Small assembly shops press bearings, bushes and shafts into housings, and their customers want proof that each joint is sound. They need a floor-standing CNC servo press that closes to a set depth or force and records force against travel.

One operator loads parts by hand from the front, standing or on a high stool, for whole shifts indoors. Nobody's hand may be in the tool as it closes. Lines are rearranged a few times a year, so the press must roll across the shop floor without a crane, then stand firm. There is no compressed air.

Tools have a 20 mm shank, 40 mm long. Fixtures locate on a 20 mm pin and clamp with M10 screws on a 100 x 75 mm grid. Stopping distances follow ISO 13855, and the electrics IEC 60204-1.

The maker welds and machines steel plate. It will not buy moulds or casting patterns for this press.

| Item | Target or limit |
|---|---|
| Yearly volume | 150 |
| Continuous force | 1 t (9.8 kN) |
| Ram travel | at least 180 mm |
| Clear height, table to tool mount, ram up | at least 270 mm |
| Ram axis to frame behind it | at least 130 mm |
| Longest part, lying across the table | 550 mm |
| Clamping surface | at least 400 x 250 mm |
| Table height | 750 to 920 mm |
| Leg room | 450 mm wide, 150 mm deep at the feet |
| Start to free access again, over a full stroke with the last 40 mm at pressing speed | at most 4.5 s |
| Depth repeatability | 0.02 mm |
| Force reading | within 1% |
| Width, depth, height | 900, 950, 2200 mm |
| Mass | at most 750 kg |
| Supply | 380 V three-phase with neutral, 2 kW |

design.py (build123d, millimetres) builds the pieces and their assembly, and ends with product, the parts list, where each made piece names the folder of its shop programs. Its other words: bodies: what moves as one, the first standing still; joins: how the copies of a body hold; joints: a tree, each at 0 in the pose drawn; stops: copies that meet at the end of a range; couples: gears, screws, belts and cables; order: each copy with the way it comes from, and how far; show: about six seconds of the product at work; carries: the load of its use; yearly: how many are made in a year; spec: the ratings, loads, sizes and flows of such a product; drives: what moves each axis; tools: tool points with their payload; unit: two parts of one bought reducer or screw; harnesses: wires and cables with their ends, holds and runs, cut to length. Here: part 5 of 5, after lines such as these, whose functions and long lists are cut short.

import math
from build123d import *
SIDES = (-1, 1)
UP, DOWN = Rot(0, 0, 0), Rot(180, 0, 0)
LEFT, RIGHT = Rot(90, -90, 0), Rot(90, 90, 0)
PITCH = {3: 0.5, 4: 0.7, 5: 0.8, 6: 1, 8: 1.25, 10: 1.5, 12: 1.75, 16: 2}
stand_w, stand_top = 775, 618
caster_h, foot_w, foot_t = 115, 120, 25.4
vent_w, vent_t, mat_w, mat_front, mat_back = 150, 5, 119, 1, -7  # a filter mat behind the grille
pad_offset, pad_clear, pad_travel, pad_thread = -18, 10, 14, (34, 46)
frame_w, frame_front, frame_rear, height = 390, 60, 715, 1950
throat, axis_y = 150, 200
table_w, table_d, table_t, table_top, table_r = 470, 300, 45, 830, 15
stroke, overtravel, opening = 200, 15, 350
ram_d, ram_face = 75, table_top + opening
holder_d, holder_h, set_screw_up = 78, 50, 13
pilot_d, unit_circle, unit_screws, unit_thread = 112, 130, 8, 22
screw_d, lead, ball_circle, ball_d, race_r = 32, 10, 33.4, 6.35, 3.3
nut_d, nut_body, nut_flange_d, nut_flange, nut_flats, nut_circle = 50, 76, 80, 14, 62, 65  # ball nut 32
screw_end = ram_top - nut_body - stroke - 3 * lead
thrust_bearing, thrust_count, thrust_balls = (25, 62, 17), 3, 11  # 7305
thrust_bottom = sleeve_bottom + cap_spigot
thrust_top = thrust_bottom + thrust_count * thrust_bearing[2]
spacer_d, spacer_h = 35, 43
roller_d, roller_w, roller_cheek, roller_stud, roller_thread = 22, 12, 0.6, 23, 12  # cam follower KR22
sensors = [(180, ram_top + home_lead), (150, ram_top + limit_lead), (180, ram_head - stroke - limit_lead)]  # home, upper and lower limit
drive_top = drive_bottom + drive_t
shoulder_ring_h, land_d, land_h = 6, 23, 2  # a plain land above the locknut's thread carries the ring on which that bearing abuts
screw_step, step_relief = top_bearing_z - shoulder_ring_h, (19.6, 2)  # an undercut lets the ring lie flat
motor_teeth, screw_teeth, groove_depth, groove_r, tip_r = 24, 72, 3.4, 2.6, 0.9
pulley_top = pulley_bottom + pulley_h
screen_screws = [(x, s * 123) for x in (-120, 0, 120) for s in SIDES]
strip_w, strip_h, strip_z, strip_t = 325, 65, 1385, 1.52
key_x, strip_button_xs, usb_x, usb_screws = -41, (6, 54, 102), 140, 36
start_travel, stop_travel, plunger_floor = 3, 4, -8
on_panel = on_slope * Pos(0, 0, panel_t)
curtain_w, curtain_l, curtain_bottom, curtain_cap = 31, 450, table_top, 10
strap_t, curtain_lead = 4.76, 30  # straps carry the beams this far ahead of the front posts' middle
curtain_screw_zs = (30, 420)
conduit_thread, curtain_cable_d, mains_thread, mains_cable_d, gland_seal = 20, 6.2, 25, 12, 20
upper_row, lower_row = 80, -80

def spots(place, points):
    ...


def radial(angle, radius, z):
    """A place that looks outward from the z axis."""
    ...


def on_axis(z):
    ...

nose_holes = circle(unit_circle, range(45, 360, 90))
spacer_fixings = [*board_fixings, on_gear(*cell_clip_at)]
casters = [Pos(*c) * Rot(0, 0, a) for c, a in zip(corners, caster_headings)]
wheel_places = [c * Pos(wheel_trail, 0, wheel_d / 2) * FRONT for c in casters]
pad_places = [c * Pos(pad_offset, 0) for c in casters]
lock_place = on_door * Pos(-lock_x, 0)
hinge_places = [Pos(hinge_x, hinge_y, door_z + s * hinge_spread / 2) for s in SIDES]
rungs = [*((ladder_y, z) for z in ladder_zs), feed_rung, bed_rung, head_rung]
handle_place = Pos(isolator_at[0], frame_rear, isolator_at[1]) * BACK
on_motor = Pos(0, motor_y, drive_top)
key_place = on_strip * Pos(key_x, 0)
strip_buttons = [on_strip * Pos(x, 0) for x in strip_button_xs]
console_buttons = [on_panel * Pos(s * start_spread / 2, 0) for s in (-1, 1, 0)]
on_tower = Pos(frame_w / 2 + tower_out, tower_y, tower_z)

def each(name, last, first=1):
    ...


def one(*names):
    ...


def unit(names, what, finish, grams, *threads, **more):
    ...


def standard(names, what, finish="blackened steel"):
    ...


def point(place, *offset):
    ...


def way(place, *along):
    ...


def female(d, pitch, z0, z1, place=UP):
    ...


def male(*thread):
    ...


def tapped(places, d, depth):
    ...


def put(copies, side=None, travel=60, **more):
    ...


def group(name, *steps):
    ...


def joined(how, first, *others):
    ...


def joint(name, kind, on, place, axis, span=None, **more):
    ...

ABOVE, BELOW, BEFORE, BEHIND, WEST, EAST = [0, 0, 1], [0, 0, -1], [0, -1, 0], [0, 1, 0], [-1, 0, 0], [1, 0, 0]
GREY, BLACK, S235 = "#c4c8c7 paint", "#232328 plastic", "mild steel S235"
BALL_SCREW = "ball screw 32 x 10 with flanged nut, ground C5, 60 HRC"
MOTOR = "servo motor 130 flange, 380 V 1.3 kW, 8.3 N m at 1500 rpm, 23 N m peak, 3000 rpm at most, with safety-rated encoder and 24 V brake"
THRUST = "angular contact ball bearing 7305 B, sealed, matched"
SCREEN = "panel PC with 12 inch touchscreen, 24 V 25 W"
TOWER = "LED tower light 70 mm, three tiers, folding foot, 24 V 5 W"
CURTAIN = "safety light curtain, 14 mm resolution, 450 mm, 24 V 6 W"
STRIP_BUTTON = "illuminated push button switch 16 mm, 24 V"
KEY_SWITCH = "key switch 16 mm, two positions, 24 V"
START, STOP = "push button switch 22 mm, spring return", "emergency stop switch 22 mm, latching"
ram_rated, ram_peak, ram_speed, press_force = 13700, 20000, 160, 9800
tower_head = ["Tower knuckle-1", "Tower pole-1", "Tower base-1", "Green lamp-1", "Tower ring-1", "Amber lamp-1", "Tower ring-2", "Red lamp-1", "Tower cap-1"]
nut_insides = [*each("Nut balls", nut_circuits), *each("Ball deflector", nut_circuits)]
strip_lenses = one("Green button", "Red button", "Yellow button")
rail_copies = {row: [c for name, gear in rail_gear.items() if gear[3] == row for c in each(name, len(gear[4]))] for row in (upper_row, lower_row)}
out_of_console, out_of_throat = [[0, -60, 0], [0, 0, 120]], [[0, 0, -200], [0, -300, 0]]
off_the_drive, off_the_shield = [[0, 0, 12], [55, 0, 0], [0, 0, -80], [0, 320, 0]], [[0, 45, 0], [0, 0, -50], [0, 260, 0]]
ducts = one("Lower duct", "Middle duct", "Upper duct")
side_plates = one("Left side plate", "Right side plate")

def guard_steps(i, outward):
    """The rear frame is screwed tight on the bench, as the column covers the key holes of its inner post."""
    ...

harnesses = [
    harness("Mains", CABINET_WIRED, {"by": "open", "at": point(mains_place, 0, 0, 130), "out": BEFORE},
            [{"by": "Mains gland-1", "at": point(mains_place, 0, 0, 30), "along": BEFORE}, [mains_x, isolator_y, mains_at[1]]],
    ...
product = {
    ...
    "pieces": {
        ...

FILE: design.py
        **unit("Mains gland", "cable gland M25 x 1.5", BLACK, 22, male(mains_thread, 1.5, 0, -12)),
        **unit("Gland nut", "gland nut M25 x 1.5", BLACK, 4, female(mains_thread, 1.5, 0, 6)),
        **unit("Conduit gland", "conduit gland M20 x 1.5 with cable seal", BLACK, 24, male(conduit_thread, 1.5, 0, -12)),
        **unit("Conduit gland nut", "gland nut M20 x 1.5", BLACK, 3, female(conduit_thread, 1.5, 0, 6)),
        **unit("Conduit", "corrugated conduit hose 25 mm, PA6", "#1e1f26 plastic", 21, material="PA6"),
        **unit("Grommet", "ribbed push-in cable grommet for a 14 hole", "black rubber", 2, material="rubber EPDM"),
        **unit("Eye bolt", "lifting eye bolt DIN 580 M16", "zinc steel", 280, male(16, 2, 0, -27)),
        **unit("Unit eye bolt", "lifting eye bolt DIN 580 M10", "zinc steel", 110, male(10, 1.5, 0, -17)),
        **unit("Holder set screw", "cone point set screw DIN 914 M8 x 20", "blackened steel", 6, male(8, 1.25, 3, 20)),

        **unit("Ball screw", BALL_SCREW, "steel", 2600, male(25, 1.5, thrust_top + spacer_h - 3 - thrust_bottom, screw_step - land_h - thrust_bottom),
               *tapped([Pos(0, 0, pulley_top - 1 - thrust_bottom), Pos(0, 0, screw_end - 14.5 - thrust_bottom) * DOWN], 8, 18)),
        **unit("Ball nut", BALL_SCREW, "steel", 800, *tapped([radial(0, nut_flats / 2, nut_flange / 2)], 6, 8)),
        **unit("Nut balls, Ball deflector", BALL_SCREW, "steel", 19),
        **unit("Thrust bearing inner, Thrust bearing balls", THRUST, "steel", 62),
        **unit("Thrust bearing outer", THRUST, "steel", 110),
        **standard("Top bearing inner, Top bearing outer", "BEARING 6304", "steel"),
        **unit("Locknut", "self-locking locknut KM5, M25 x 1.5", "blackened steel", 30, female(25, 1.5, 0, 7)),
        **unit("Load cell", "through-hole load cell 20 kN, 2 mV/V, 700 ohm", "stainless steel", 4000),
        **unit("Guide roller", "cam follower KR22, sealed", "steel", 45, male(10, 1, roller_thread - roller_stud, -roller_stud)),
        **unit("Proximity sensor", "inductive proximity sensor M12 x 1, range 4 mm, 24 V, PNP", "nickel", 30, male(12, 1, 0, 36)),
        **unit("Wiper", "wiper ring DH 75 x 83 x 5 / 6.5", "#2c5aa0 plastic", 8, material="rubber PU"),
        **unit("Guide ring", "guide strip 15 x 1.5, bronze-filled PTFE, cut from the roll", "#6b4a2b plastic", 23, material="PTFE", flexible=True),
        **unit("Blanking plug", "snap-in blanking plug 20", "#c9cac4 plastic", 1.5, material="LDPE"),
        **unit("Lower buffer", "polyurethane buffer ring 80 x 102 x 20, 92 Shore A", "#c8a040 plastic", 75, material="rubber PU"),
        **unit("Upper buffer", "polyurethane buffer ring 36 x 50 x 27, 92 Shore A", "#c8a040 plastic", 30, material="rubber PU"),
        **unit("Grease nipple", "grease nipple DIN 71412 M6", "zinc steel", 3, male(6, 1, 0, -5)),
        **unit("Motor case", MOTOR, "black paint", 8900),
        **unit("Motor shaft", MOTOR, "steel", 400, *tapped([Pos(0, 0, pulley_top - 1 - drive_top)], 8, 18)),
        **unit("Screw pulley", "timing pulley HTD 72-8M-30, hard-anodised aluminium, bore 20 H7 with keyway", "aluminium", 1120, material="aluminium 6061-T6"),
        **unit("Motor pulley", "timing pulley HTD 24-8M-30 with flanges, steel, bore 22 H7 with keyway", "blackened steel", 770, material="steel C45"),
        **unit("Belt", "timing belt HTD 8M-800-30", "black rubber", 135, material="rubber"),
        **unit("Safety washer", "ribbed safety lock washer S8, 8.4 x 13 x 0.8", "blackened steel", 0.5),
        **unit("Parallel key", "parallel key DIN 6885 A 6 x 6 x 32", "steel", 9),

        **unit("Touchscreen", SCREEN, "#8f8380 paint", 3200, *tapped(spots(DOWN, screen_screws), 4, 8)),
        **unit("Screen glass", SCREEN, "#526073 plastic", 250),
        **unit("Screen gasket", "panel gasket of the touchscreen", "black rubber", 30, material="rubber"),
        **unit("Strip button", STRIP_BUTTON, BLACK, 10, male(16, 1, 0, -12)),
        **unit("Green button", STRIP_BUTTON, "#19d98c plastic", 2),
        **unit("Red button", STRIP_BUTTON, "#c4081f plastic", 2),
        **unit("Yellow button", STRIP_BUTTON, "#f7b00c plastic", 2),
        **unit("Key switch", KEY_SWITCH, BLACK, 22, male(16, 1, 0, -12)),
        **unit("Key", KEY_SWITCH, "nickel", 12),
        **unit("Key ring", "split ring 18 mm", "nickel", 0.7),
        **unit("Spare key", "spare key", "nickel", 5),
        **unit("Button nut", "ring nut M16 x 1", BLACK, 1, female(16, 1, 0, 4)),
        **unit("USB socket", "panel USB-A socket with lead", BLACK, 20, *tapped([Pos(0, s * usb_screws / 2, -strip_t) for s in SIDES], 3, 8)),
        **unit("Tower foot", TOWER, "#2b2a30 plastic", 80),
        **unit("Tower knuckle", TOWER, "#2b2a30 plastic", 45, female(18, 1, 48, 38)),
        **unit("Tower base", TOWER, "#2b2a30 plastic", 80, female(18, 1, 70, 80)),
        **unit("Tower pole", TOWER, "aluminium", 11, male(18, 1, 0, 10), male(18, 1, 32, 42)),
        **unit("Tower ring, Tower cap", TOWER, "#2b2a30 plastic", 20),
        **unit("Tower pivot", TOWER, "aluminium", 8),
        **unit("Green lamp", TOWER, "#10d060 plastic", 60),
        **unit("Amber lamp", TOWER, "#f5700c plastic", 60),
        **unit("Red lamp", TOWER, "#dc0c30 plastic", 60),
        **unit("Start switch", START, "#3a3a3c plastic", 20, male(22, 1, 0, -16)),
        **unit("Start button", START, "#10c088 plastic", 5),
        **unit("Stop switch", STOP, "#55565a plastic", 20, male(22, 1, 0, -16)),
        **unit("Stop button", STOP, "#ee1228 plastic", 20),
        **unit("Start contact block", "contact block with collar, 1 NO + 1 NC, 24 V", "#4a4d52 plastic", 30, female(22, 1, 0, -16)),
        **unit("Stop contact block", "contact block with collar, 2 NC, direct opening, 24 V", "#4a4d52 plastic", 30, female(22, 1, 0, -16)),
        **unit("Curtain emitter, Curtain receiver", CURTAIN, "#f5a403 paint", 480, *tapped([Pos(curtain_w / 2, 0, z) * RIGHT for z in curtain_screw_zs], 4, 12)),
        **unit("Curtain window", CURTAIN, "#3a1410 plastic", 22),
        **unit("Curtain cap, Curtain foot", CURTAIN, BLACK, 10),
        **unit("Slot nut", "slot nut B8 M6 with spring ball", "zinc steel", 9, female(6, 1, 1.5, -5)),
        **unit("Side edging", "rubber U edging for a 6 pane in slot 8, 1.9 m from the roll", "#9b9d9c rubber", 70, material="rubber EPDM"),
        **unit("Rear edging", "rubber U edging for a 6 pane in slot 8, 1.45 m from the roll", "#9b9d9c rubber", 53, material="rubber EPDM"),
        **unit("Guard bracket", "cast corner bracket 35 x 35", "aluminium", 25),

        **standard("Gear screw, Resistor screw, Isolator screw", "ISO4762 M4x8"),
        **standard("Shield screw", "ISO4762 M4x8", "zinc steel"),
        **standard("Curtain bar screw", "ISO4762 M4x12"),
        **standard("Tower screw", "ISO4762 M4x16"),
        **standard("Curtain screw", "ISO4762 M4x35"),
        **standard("Earth bar screw", "ISO4762 M5x16", "zinc steel"),
        **standard("Guide screw", "ISO4762 M5x20"),
        **standard("Plate screw, Earth screw, Console screw, Bracket screw", "ISO4762 M6x12", "zinc steel"),
        **standard("Cap screw, Guard screw", "ISO4762 M6x20"),
        **standard("Cell screw, Tension screw", "ISO4762 M6x40"),
        **standard("End screw, Nose screw", "ISO4762 M8x20"),
        **standard("Motor screw", "ISO4762 M8x25"),
        **standard("Nut screw, Motor plate screw", "ISO4762 M8x30"),
        **standard("Bar screw", "ISO4762 M8x35"),
        **standard("Housing screw", "ISO4762 M8x55"),
        **standard("Drive plate screw", "ISO4762 M8x70"),
        **standard("Table screw", "ISO4762 M12x90"),
        **standard("Base bolt", "ISO4762 M16x55"),
        **standard("Board screw", "ISO7380 M3x6", "stainless steel"),
        **standard("USB screw", "ISO7380 M3x8"),
        **standard("DIN rail screw, Strip screw, Console plate screw", "ISO7380 M4x6", "stainless steel"),
        **standard("Duct screw, Handle screw", "ISO7380 M4x8", "stainless steel"),
        **standard("Vent screw, Screen screw", "ISO7380 M4x10", "stainless steel"),
        **standard("Switch screw", "ISO7380 M4x12", "stainless steel"),
        **standard("Magnet screw", "ISO7380 M4x25", "stainless steel"),
        **standard("Lid screw, Rear cover screw, Switch cover screw, Belt cover screw, Guide cover screw, Ledge screw", "ISO7380 M5x10"),
        **standard("Entry screw", "ISO7380 M5x12", "zinc steel"),
        **standard("Front cover screw", "ISO7380 M5x20"),
        **standard("Roof screw", "ISO7380 M8x16"),
        **standard("Rail end screw", "ISO7380 M8x20"),
        **standard("Caster bolt", "ISO4017 M8x25", "zinc steel"),
        **standard("Tool set screw", "ISO4026 M8x25"),
        **standard("Housing pin", "ISO2338 8x24", "steel"),
        **standard("Table dowel", "ISO2338 10x70", "steel"),
        **standard("Switch washer", "ISO7089 M4", "stainless steel"),
        **standard("Earth bar washer", "ISO7089 M5", "zinc steel"),
        **standard("Motor plate washer", "ISO7089 M8", "zinc steel"),
        **standard("Roller washer", "ISO7089 M10", "steel"),
        **standard("Base washer", "ISO7089 M16"),
        **standard("Sensor nut", "ISO4035 M12x1", "nickel"),
        **standard("Vent nut, Strip nut, Console plate nut", "CLINCH M4", "zinc steel"),
        **standard("Earth stud", "STUD M6x16", "zinc steel"),
        **standard("Earth nut", "ISO4032 M6", "zinc steel"),
    },
    "bodies": {
        "frame": ["Stand floor-1"],
        "ram": [*one("Ram", "Tool holder", "Holder set screw", "Tool set screw", "Roller washer", "Guide roller", "Guide ring", "Ball nut"), *nut_insides,
                "Grease nipple-2", *each("Nut screw", 6)],
        "screw": [*one("Ball screw", "Steady bush", "Bearing spacer", "Locknut", "Shoulder ring", "Top bearing inner", "Pulley spacer", "Screw pulley", "Parallel key", "End washer", "End screw"),
                  "End screw-3", "Safety washer-1", "Safety washer-3", *each("Thrust bearing inner", thrust_count)],
        "motor": [*one("Motor shaft", "Motor pulley"), "Parallel key-2", "End washer-2", "Safety washer-2", "End screw-2"],
        "left start": ["Start button-1"],
        "right start": ["Start button-2"],
        "emergency stop": ["Stop button-1"],
        **{lens[:-2].lower(): [lens] for lens in strip_lenses},
        "key": one("Key", "Key ring", "Spare key"),
        "isolator": one("Isolator knob", "Isolator shaft"),
        "tower light": tower_head,
        "door": [*one("Door", "Door seal", "Lock body", "Lock nut", "Earth stud", "Earth nut", "Magnet spacer", "Door magnet"), *each("Hinge socket", 2), *each("Magnet screw", 2),
                 "Earth washer-2", "Earth nut-2", "Tie mount-4", "Outlet filter-1", "Filter mat-2", "Vent grille-2", "Vent gasket-2", *each("Vent screw", 8, 5), *each("Vent nut", 8, 5)],
        "lock": ["Lock cam-1"],
        **{f"{body} {i}": [f"{piece}-{i}"] for body, piece in (("swivel", "Caster body"), ("wheel", "Caster wheel"), ("pad", "Caster pad")) for i in range(1, 5)},
    },
    "joins": [
        # MAG fillet welds on frame and stand, stitch welds on sheet
        *joined("weld", "Base plate-1", *side_plates, *one("Throat plate", "Apron", "Rear plate")),
        *(j for plate in side_plates for j in joined("weld", plate, *one("Throat plate", "Apron", "Rear plate", "Bed plate", "Head plate"), *each("Frame rib", 4), *each("Tie bar", len(rungs)))),
        *joined("weld", "Throat plate-1", *one("Bed plate", "Head plate"), *each("Frame rib", 2)),
        *joined("weld", "Apron-1", "Bed plate-1"),
        *joined("weld", "Left side plate-1", *each("Eye boss", 2)),
        *joined("weld", "Right side plate-1", *each("Eye boss", 4, 3), "Isolator bracket-1"),
        *joined("weld", "Front cover-1", *each("Cover rail", 2)),
        *joined("weld", "Console shell-1", *each("Console end", 2), "Console back-1"),
        *joined("weld", "Console back-1", "Console tie bar-1"),
        *joined("weld", "Stand floor-1", *each("Leg", 4), *each("Plate post", 2), *each("Foot plate", 4), *each("Knee cheek", 2), *one("Knee wall", "Stand shell", "Stand back")),
        *([f"Leg-{i}", f"Foot plate-{i}", "weld"] for i in range(1, 5)),
        *joined("weld", "Cross rail-1", "Leg-1", "Leg-2"),
        *joined("weld", "Cross rail-3", "Leg-3", "Leg-4"),
        *([f"Leg-{leg}", f"Side rail-{rail}", "weld"] for side in ((1, 3), (2, 4)) for leg in side for rail in side),
        *joined("weld", "Stand floor-1", *each("Side rail", 4, 3)),
        *joined("weld", "Cross rail-2", *each("Side rail", 2), *each("Plate post", 2)),
        *joined("weld", "Stand top-1", *each("Leg", 4), *each("Bolt pad", 4), *each("Cross rail", 3), *each("Side rail", 2), *one("Stand shell", "Stand back")),
        *joined("weld", "Knee wall-1", *each("Knee cheek", 2)),
        *joined("weld", "Stand shell-1", *each("Knee cheek", 2), *one("Knee wall", "Stand back")),
        *joined("weld", "Stand back-1", *each("Hinge pin", 2)),
        *joined("weld", "Door-1", *each("Hinge socket", 2)),
        ["Guide bush-1", "Nose-1", "glue"],
        ["Wiper-1", "Nose-1", "snap"],
        ["Housing pin-1", "Head plate-1", "press"],  # m6 driven into H7, and shut in by the housing
        *joined("press", "Bed plate-1", *each("Table dowel", 2)),  # m6 driven into H7, and shut in by the table
        # Stud and nuts are self-clinching: the sheet flows into their undercuts
        ["Earth stud-1", "Door-1", "press"],
        *joined("press", "Stand shell-1", *each("Vent nut", 4)),
        *joined("press", "Door-1", *each("Vent nut", 8, 5)),
        *joined("press", "Front cover-1", *each("Strip nut", 4)),
        *joined("press", "Console shell-1", *each("Console plate nut", 4)),
        ["Grommet-1", "Right side plate-1", "press"],
        ["Front entry seal-1", "Front entry frame-1", "press"],
        ["Rear entry seal-1", "Rear entry frame-1", "press"],
        ["Blanking plug-1", "Right side plate-1", "snap"],
        *joined("glue", "Door-1", "Door seal-1", "Tie mount-4"),
        *joined("glue", "Mounting plate-1", *each("Tie mount", 2), "Tie mount-5"),
        ["Tie mount-3", "Stand floor-1", "glue"],
        ["Tie mount-6", "Front cover-1", "glue"],
        ["Vent gasket-1", "Filter fan-1", "glue"],
        ["Vent grille-1", "Filter fan-1", "snap"],
        ["Vent gasket-2", "Outlet filter-1", "glue"],
        ["Vent grille-2", "Outlet filter-1", "snap"],
        ["Lower buffer-1", "Nose-1", "glue"],
        ["Upper buffer-1", "Bearing cap-1", "glue"],
        ["Key ring-1", "Key-1", "linked"],
        ["Spare key-1", "Key ring-1", "linked"],
        *joined("snap", "Upper DIN rail-1", *rail_copies[upper_row], *each("End clamp", 2)),
        *joined("snap", "Lower DIN rail-1", *rail_copies[lower_row], *each("End clamp", 4, 3)),
        *([f"Duct lid-{i}", duct, "snap"] for i, duct in enumerate(ducts, 1)),
    ],
    "joints": [
        joint("ram", "slide", "frame", on_axis(ram_face), BELOW, [-overtravel, stroke + overtravel]),
        joint("screw", "hinge", "frame", on_axis(thrust_bottom), ABOVE),
        joint("motor", "hinge", "frame", on_motor, ABOVE),
        # The buttons' springs, the stop's latch and the detents of key, isolator and lock lie inside the bought units
        *(joint(name, "slide", "frame", place, way(place, 0, 0, -1), [0, travel])
          for name, place, travel in zip(("left start", "right start", "emergency stop"), console_buttons, (start_travel, start_travel, stop_travel))),
        *(joint(lens[:-2].lower(), "slide", "frame", place, BEHIND, [0, 2]) for lens, place in zip(strip_lenses, strip_buttons)),
        joint("key", "hinge", "frame", key_place, BEHIND, [0, 90], holds_by=one("Key switch", "Key")),
        joint("isolator", "hinge", "frame", handle_place, BEHIND, [0, 90], holds_by=one("Isolator plate", "Isolator knob")),
        joint("tower light", "hinge", "frame", on_tower, BEHIND, [0, 90], holds_by=one("Tower foot", "Tower knuckle")),  # the pivot clamps their toothed faces
        joint("door", "hinge", "frame", hinge_places[0], BELOW, [0, 182], lifts_off=True),  # it swings only unlocked, and lifts off only when open
        joint("lock", "hinge", "door", lock_place, BEHIND, [-90, 0], holds_by=one("Lock body", "Lock cam")),
        *(joint(f"swivel {i}", "hinge", "frame", place * Pos(0, 0, caster_h - 15), ABOVE) for i, place in enumerate(casters, 1)),
        *(joint(f"wheel {i}", "hinge", f"swivel {i}", place, way(place)) for i, place in enumerate(wheel_places, 1)),
        *(joint(f"pad {i}", "screw", f"swivel {i}", place * Pos(0, 0, sum(pad_thread) / 2), BELOW, [0, 360 * pad_travel / PITCH[12]], pitch=PITCH[12])
          for i, place in enumerate(pad_places, 1)),
    ],
    "stops": [
        {"joint": "ram", "at": -overtravel, "between": ["Ball nut-1", "Upper buffer-1"]},
        {"joint": "ram", "at": stroke + overtravel, "between": ["Ram-1", "Lower buffer-1"]},
    ],
    "couples": [  # the motor turns the screw, and the screw moves the ram; listed from the ram back
        {"follows": "screw", "drive": "ram", "ratio": 360 / lead, "between": ["Ball screw-1", "Ball nut-1"], "unit": True},
        {"follows": "motor", "drive": "screw", "ratio": screw_teeth / motor_teeth, "between": ["Motor pulley-1", "Screw pulley-1"], "belt": "Belt-1"},
    ],
    # 8.3 N m through the 3:1 belt (97%) and the 10 mm lead (90%); the drive limits the peak
    "drives": [{"joint": "ram", "by": ["Motor case-1", "Motor shaft-1"], "rated": ram_rated, "peak": ram_peak, "speed": ram_speed, "brake": True}],
    "tools": [
        {"on": "Tool holder-1", "at": [0, axis_y, ram_face - holder_h], "payload_kg": 15},
        {"on": "Table-1", "at": [0, axis_y, table_top], "payload_kg": 100},
    ],
    "order": [
        put("Stand floor-1"),
        put(each("Foot plate", 4), BELOW),
        put([*each("Leg", 4), *each("Plate post", 2)], ABOVE),
        put(each("Side rail", 4, 3), ABOVE, 480),
        put(each("Side rail", 2), ABOVE, 80),
        put(each("Cross rail", 3), ABOVE, 80),
        group("stand top", put("Stand top-1"), put(each("Bolt pad", 4), BELOW)),
        put("@stand top", ABOVE),
        put(each("Knee cheek", 2), BEFORE, 220),
        put("Knee wall-1", BEFORE, 220),
        group("stand shell", put("Stand shell-1"), put(each("Vent nut", 4), WEST)),
        put("@stand shell", BEFORE, 780),
        put("Stand back-1", BEHIND),
        put(each("Hinge pin", 2), BEHIND),
        *(put([f"Caster {part}-{i}" for part in ("plate", "body", "wheel", "pad")], BELOW) for i in range(1, 5)),
        put(each("Caster bolt", 16), BELOW, 120),
        put(one("Front entry gasket", "Rear entry gasket"), ABOVE), put(one("Front entry frame", "Rear entry frame"), ABOVE), put(each("Entry screw", 8), ABOVE),

        group("C-frame",
              put("Base plate-1"), put(one("Throat plate", "Apron"), ABOVE), put(one("Bed plate", "Head plate"), BEFORE, 300),
              put(each("Frame rib", 2), BEHIND), put("Left side plate-1", WEST, 100), put(each("Tie bar", len(rungs)), EAST, 480),
              put("Right side plate-1", EAST, 100),
              put("Isolator bracket-1", BEHIND, 100), put(["Rear plate-1", *each("Frame rib", 4, 3)], BEHIND), put(each("Eye boss", 2), WEST), put(each("Eye boss", 4, 3), EAST),
              put(each("Eye bolt", 2), WEST), put(each("Eye bolt", 4, 3), EAST)),
        put("@C-frame", ABOVE),
        put(each("Base washer", 4), ABOVE),
        put(each("Base bolt", 4), ABOVE),
        put(each("Table dowel", 2), ABOVE),
        put("Bolster-1", ABOVE),
        put("Table-1", ABOVE),
        put(each("Table screw", 4), ABOVE, 110),
        put("Front ledge-1", BEFORE), put(each("Ledge screw", 2), BEFORE),
        put("Side ledge-1", WEST), put(each("Ledge screw", 4, 3), WEST), put("Side ledge-2", EAST), put(each("Ledge screw", 6, 5), EAST),

        # Cap, nut, cell and guide screws and the roller's stud go in with threadlocker
        group("thrust block",
              put("Bearing sleeve-1"),
              *(put([f"Thrust bearing {part}-{i}" for part in ("inner", "balls", "outer")], BELOW, 70) for i in range(thrust_count, 0, -1)),
              put("Bearing cap-1", BELOW), put(each("Cap screw", 6), BELOW), put("Upper buffer-1", BELOW)),
        group("motor",
              put("Motor plate-1"), put(one("Motor case", "Motor shaft"), BELOW, 70), put(each("Safety washer", 7, 4), BELOW, 200), put(each("Motor screw", 4), BELOW, 200),
              put("Parallel key-2", EAST, 10), put("Motor pulley-1", ABOVE), put("End washer-2", ABOVE), put("Safety washer-2", ABOVE), put("End screw-2", ABOVE)),
        group("press unit",
              put([*one("Ball screw", "Ball nut"), *nut_insides]), put("Grease nipple-2", EAST), put("Steady bush-1", BELOW), put("Safety washer-3", BELOW), put("End screw-3", BELOW),
              put("Ram-1", BELOW, 360), put(each("Nut screw", 6), ABOVE), put("@thrust block", ABOVE, 250), put("Bearing spacer-1", ABOVE, 150),
              put("Locknut-1", ABOVE, 110), put("Load cell-1", ABOVE, 140), put(each("Cell screw", 6), ABOVE),
              put("Guide ring-1", in_place="wound"), put("Housing-1", BELOW, 620), put("Roller washer-1", EAST), put("Guide roller-1", EAST), put(each("Guide rail", 2), EAST),
              put(each("Guide screw", 10), EAST), put("Guide cover-1", EAST), put(each("Guide cover screw", 2), EAST),
              *(put(f"{piece}-{i}", way(radial(angle, 0, 0))) for i, (angle, _) in enumerate(sensors, 1) for piece in ("Proximity sensor", "Sensor nut")),
              put("Drive plate-1", ABOVE, 100), put(each("Drive plate screw", unit_screws), ABOVE, 90), put("Shoulder ring-1", ABOVE, 90),
              put(one("Top bearing inner", "Top bearing outer"), ABOVE, 90), put("Pulley spacer-1", ABOVE, 70), put("Parallel key-1", EAST, 10), put("Screw pulley-1", ABOVE, 70),
              put("End washer-1", ABOVE), put("Safety washer-1", ABOVE), put("End screw-1", ABOVE), put("@motor", BEHIND, 220), put(each("Motor plate washer", 4), ABOVE),
              put(each("Motor plate screw", 4), ABOVE),
              put("Belt-1", in_place="wound"),  # endless: it is laid over the pulleys with the motor slid forward
              put("Tension bar-1", ABOVE), put(each("Bar screw", 2), ABOVE), put("Tension screw-1", BEHIND), put(each("Unit eye bolt", 2), ABOVE)),
        put("Housing pin-1", ABOVE), put("@press unit", ABOVE, 800), put(each("Housing screw", unit_screws), path=out_of_throat), put("Blanking plug-1", EAST),
        put("Belt cover-1", ABOVE, 240), put(each("Belt cover screw", 2), WEST, 20), put(each("Belt cover screw", 4, 3), EAST, 20),
        group("nose", put("Nose-1"), put("Guide bush-1", ABOVE, 110), put("Wiper-1", BELOW), put("Lower buffer-1", ABOVE), put("Grease nipple-1", BELOW)),
        put("@nose", BELOW, 200),
        put(each("Nose screw", len(nose_holes)), path=out_of_throat),
        put("Tool holder-1", BELOW),
        put(one("Holder set screw", "Tool set screw"), BEFORE),

        group("gear plate",
              put("Mounting plate-1"), put([*ducts, *one("Upper DIN rail", "Lower DIN rail")], BEHIND),
              put([*each("Duct screw", 6), *each("DIN rail screw", 4), *each("Board spacer", len(spacer_fixings)), *each("Tie mount", 2), "Tie mount-5"], BEHIND, 80),
              put([*rail_copies[upper_row], *rail_copies[lower_row][::2]], BEHIND, 140), put(rail_copies[lower_row][1::2], BEHIND, 140),
              put(each("End clamp", 4), BEHIND, 80), put(one("Servo drive", "Mains filter", "Amplifier board"), BEHIND, 120),
              put([*each("Gear screw", 4), *each("Board screw", 4)], BEHIND, 200)),
        put("@gear plate", BEHIND, 340),
        put(each("Plate screw", 4), BEHIND),
        put("Shield plate-1", path=off_the_drive), put(each("Shield screw", 2), path=off_the_drive),
        put(["Earth bar-1", "Tie mount-3"], path=[[0, 0, 60], [0, 200, 0]]),
        *(put(each(piece, 2), path=[[0, 0, 60], [0, 200, 0]]) for piece in ("Earth bar washer", "Earth bar screw")),
        group("fan", put("Filter fan-1"), put("Vent gasket-1", WEST, 80)), put("@fan", EAST, 80), put(each("Vent screw", 4), EAST),
        put("Filter mat-1", EAST), put("Vent grille-1", EAST),
        put("Door switch-1", BELOW), put(each("Switch washer", 2), BEHIND), put(each("Switch screw", 2), BEHIND),
        put("Earth washer-1", WEST, 20), put("Earth screw-1", WEST, 20), put("Braking resistor-1", WEST), put(each("Resistor screw", 2), WEST),
        put(one("Isolator", "Isolator shaft"), BEHIND, 100), put(each("Isolator screw", 2), BEHIND, 100),
        put("Mains gland-1", BEHIND), put("Gland nut-1", path=[[0, -20, 0], [0, 0, 70], [0, 100, 0]]),
        put(one("Motor shield clip", "Resistor shield clip"), path=[[-12, 0, 0], *off_the_shield]), put(each("Shield screw", 4, 3), path=[[-17, 0, 0], *off_the_shield]),
        put("Cell shield clip-1", BEHIND), put("Board screw-5", BEHIND),
        put("Earth washer-3", BEHIND), put("Earth screw-2", BEHIND), put("Earth washer-4", EAST), put("Earth screw-3", EAST),

        group("console back", put("Console back-1"), put("Console tie bar-1", BEFORE)),
        group("console", put("Console shell-1"), put(each("Console plate nut", 4), way(on_panel, 0, 0, -1), 10),
              put("@console back", BEHIND), put("Console end-1", WEST), put("Console end-2", EAST),
              put("Conduit gland-1", WEST), put("Conduit gland-2", EAST), *(put(f"Conduit gland nut-{i}", path=[[-s * 60, 0, 0], [0, curtain_lead - 60, 0], [0, 0, 120]]) for i, s in enumerate(SIDES, 1))),
        put("@console", BEFORE),
        put(each("Console screw", 4), path=[[0, -40, 0], *out_of_console]),
        *guard_steps(1, WEST),
        *guard_steps(2, EAST),
        group("console plate", put("Console plate-1"),
              *(put(pair, way(on_panel)) for pair in (one("Start switch", "Start button"), ["Start switch-2", "Start button-2"], one("Stop switch", "Stop button"))),
              put([*each("Start contact block", 2), "Stop contact block-1"], way(on_panel, 0, 0, -1))),
        put("@console plate", way(on_panel)),
        put(each("Console plate screw", 4), way(on_panel)),
        put("Grommet-1", WEST, 20), put([*one("Tower foot", "Tower pivot"), *tower_head], EAST),
        put(each("Tower screw", 2), EAST, 100),

        group("control strip", put("Control strip-1"), *(put([f"Strip button-{i}", lens], BEFORE) for i, lens in enumerate(strip_lenses, 1)),
              put(one("Key switch", "Key"), BEFORE), put([*each("Button nut", 4), "USB socket-1"], BEHIND), put(each("USB screw", 2), BEFORE)),
        group("front cover", put("Front cover-1"), put(each("Strip nut", 4), BEHIND), put(each("Cover rail", 2), BEHIND), put("Tie mount-6", BEHIND), put("Screen gasket-1", BEFORE),
              put(one("Touchscreen", "Screen glass"), BEFORE), put(each("Screen screw", 6), BEHIND), put("@control strip", BEFORE), put(each("Strip screw", 4), BEFORE)),
        put("@front cover", BEFORE, 100),
        put(each("Front cover screw", 4), WEST, 25), put(each("Front cover screw", 8, 5), EAST, 25),
        put("Guard roof-1", BEFORE, 400), put(each("Roof screw", 4), ABOVE),
        put("Spare key-1", BEFORE), put("Key ring-1", in_place="opened"),
        put(each("Duct lid", 3), BEHIND, 300),
        put(one("Front entry seal", "Rear entry seal"), ABOVE, 16),
        put("Lid-1", ABOVE), put(each("Lid screw", 6), ABOVE),
        group("outlet", put("Outlet filter-1"), put("Vent gasket-2", BEFORE)),
        group("door", put("Door-1"), put(each("Hinge socket", 2), EAST), put("Earth stud-1", BEHIND), put("Earth nut-1", BEFORE),
              put("Earth washer-2", BEFORE), put("Earth nut-2", BEFORE), put("Lock body-1", BEHIND), put("Lock nut-1", BEFORE), put("Lock cam-1", BEFORE),
              put([*one("Door seal", "Magnet spacer"), "Tie mount-4"], BEFORE), put("Door magnet-1", BEFORE), put(each("Magnet screw", 2), BEHIND),
              put(each("Vent nut", 8, 5), BEFORE), put("@outlet", BEHIND), put(each("Vent screw", 8, 5), BEHIND), put("Filter mat-2", BEHIND), put("Vent grille-2", BEHIND)),
        put("@door", ABOVE, 30, turn={"at": point(hinge_places[0]), "axis": BELOW, "angle": 90}),
        put("Rear cover-1", BEHIND), put(each("Rear cover screw", 10), BEHIND),
        group("switch cover", put("Switch cover-1"), put(one("Isolator plate", "Isolator knob"), BEHIND), put(each("Handle screw", 4), BEFORE)),
        put("@switch cover", BEHIND), put(each("Switch cover screw", 4), BEHIND),
    ],
    "show": [
        {"light": True, "seconds": 0.4},
        {"move": {"left start": start_travel, "right start": start_travel}, "seconds": 0.4},
        {"move": {"ram": 160}, "seconds": 1.6, "steady": True},
        {"move": {"ram": stroke}, "seconds": 1.4, "steady": True},
        {"move": {"left start": 0, "right start": 0}, "seconds": 0.8},
        {"move": {"ram": 0}, "seconds": 1.6},
    ],
    "harnesses": harnesses,
    "carries": [{"on": ["Table-1"], "newtons": 1000}],
    "spec": {
        "size": [stand_w + vent_t, None, height],
        "grams": 633000,
        "volts": 380,
        "watts": 1500,
        "work": [{"drive": "ram", "by": "motor", "out": "ram", "travel": stroke, "newtons": press_force, "rated": ram_rated}],  # rated at the ram
        "loads": [  # the two act together, and close within the C-frame
            {"on": "Tool holder-1", "newtons": press_force, "way": ABOVE, "at": [0, axis_y, ram_face - holder_h]},
            {"on": "Table-1", "newtons": press_force, "way": BELOW, "at": [0, axis_y, table_top]},
        ],
        "mates": [["Motor plate-1", "servo 130 input"], ["Ram-1", "nut housing 32"], ["Screw pulley-1", "keyed hub 20"], ["Motor pulley-1", "keyed hub 22"],
                  ["Console plate-1", "22 hole"], ["Corner post-1", "slot B8"], ["Table-1", "M10"]],
    },
}
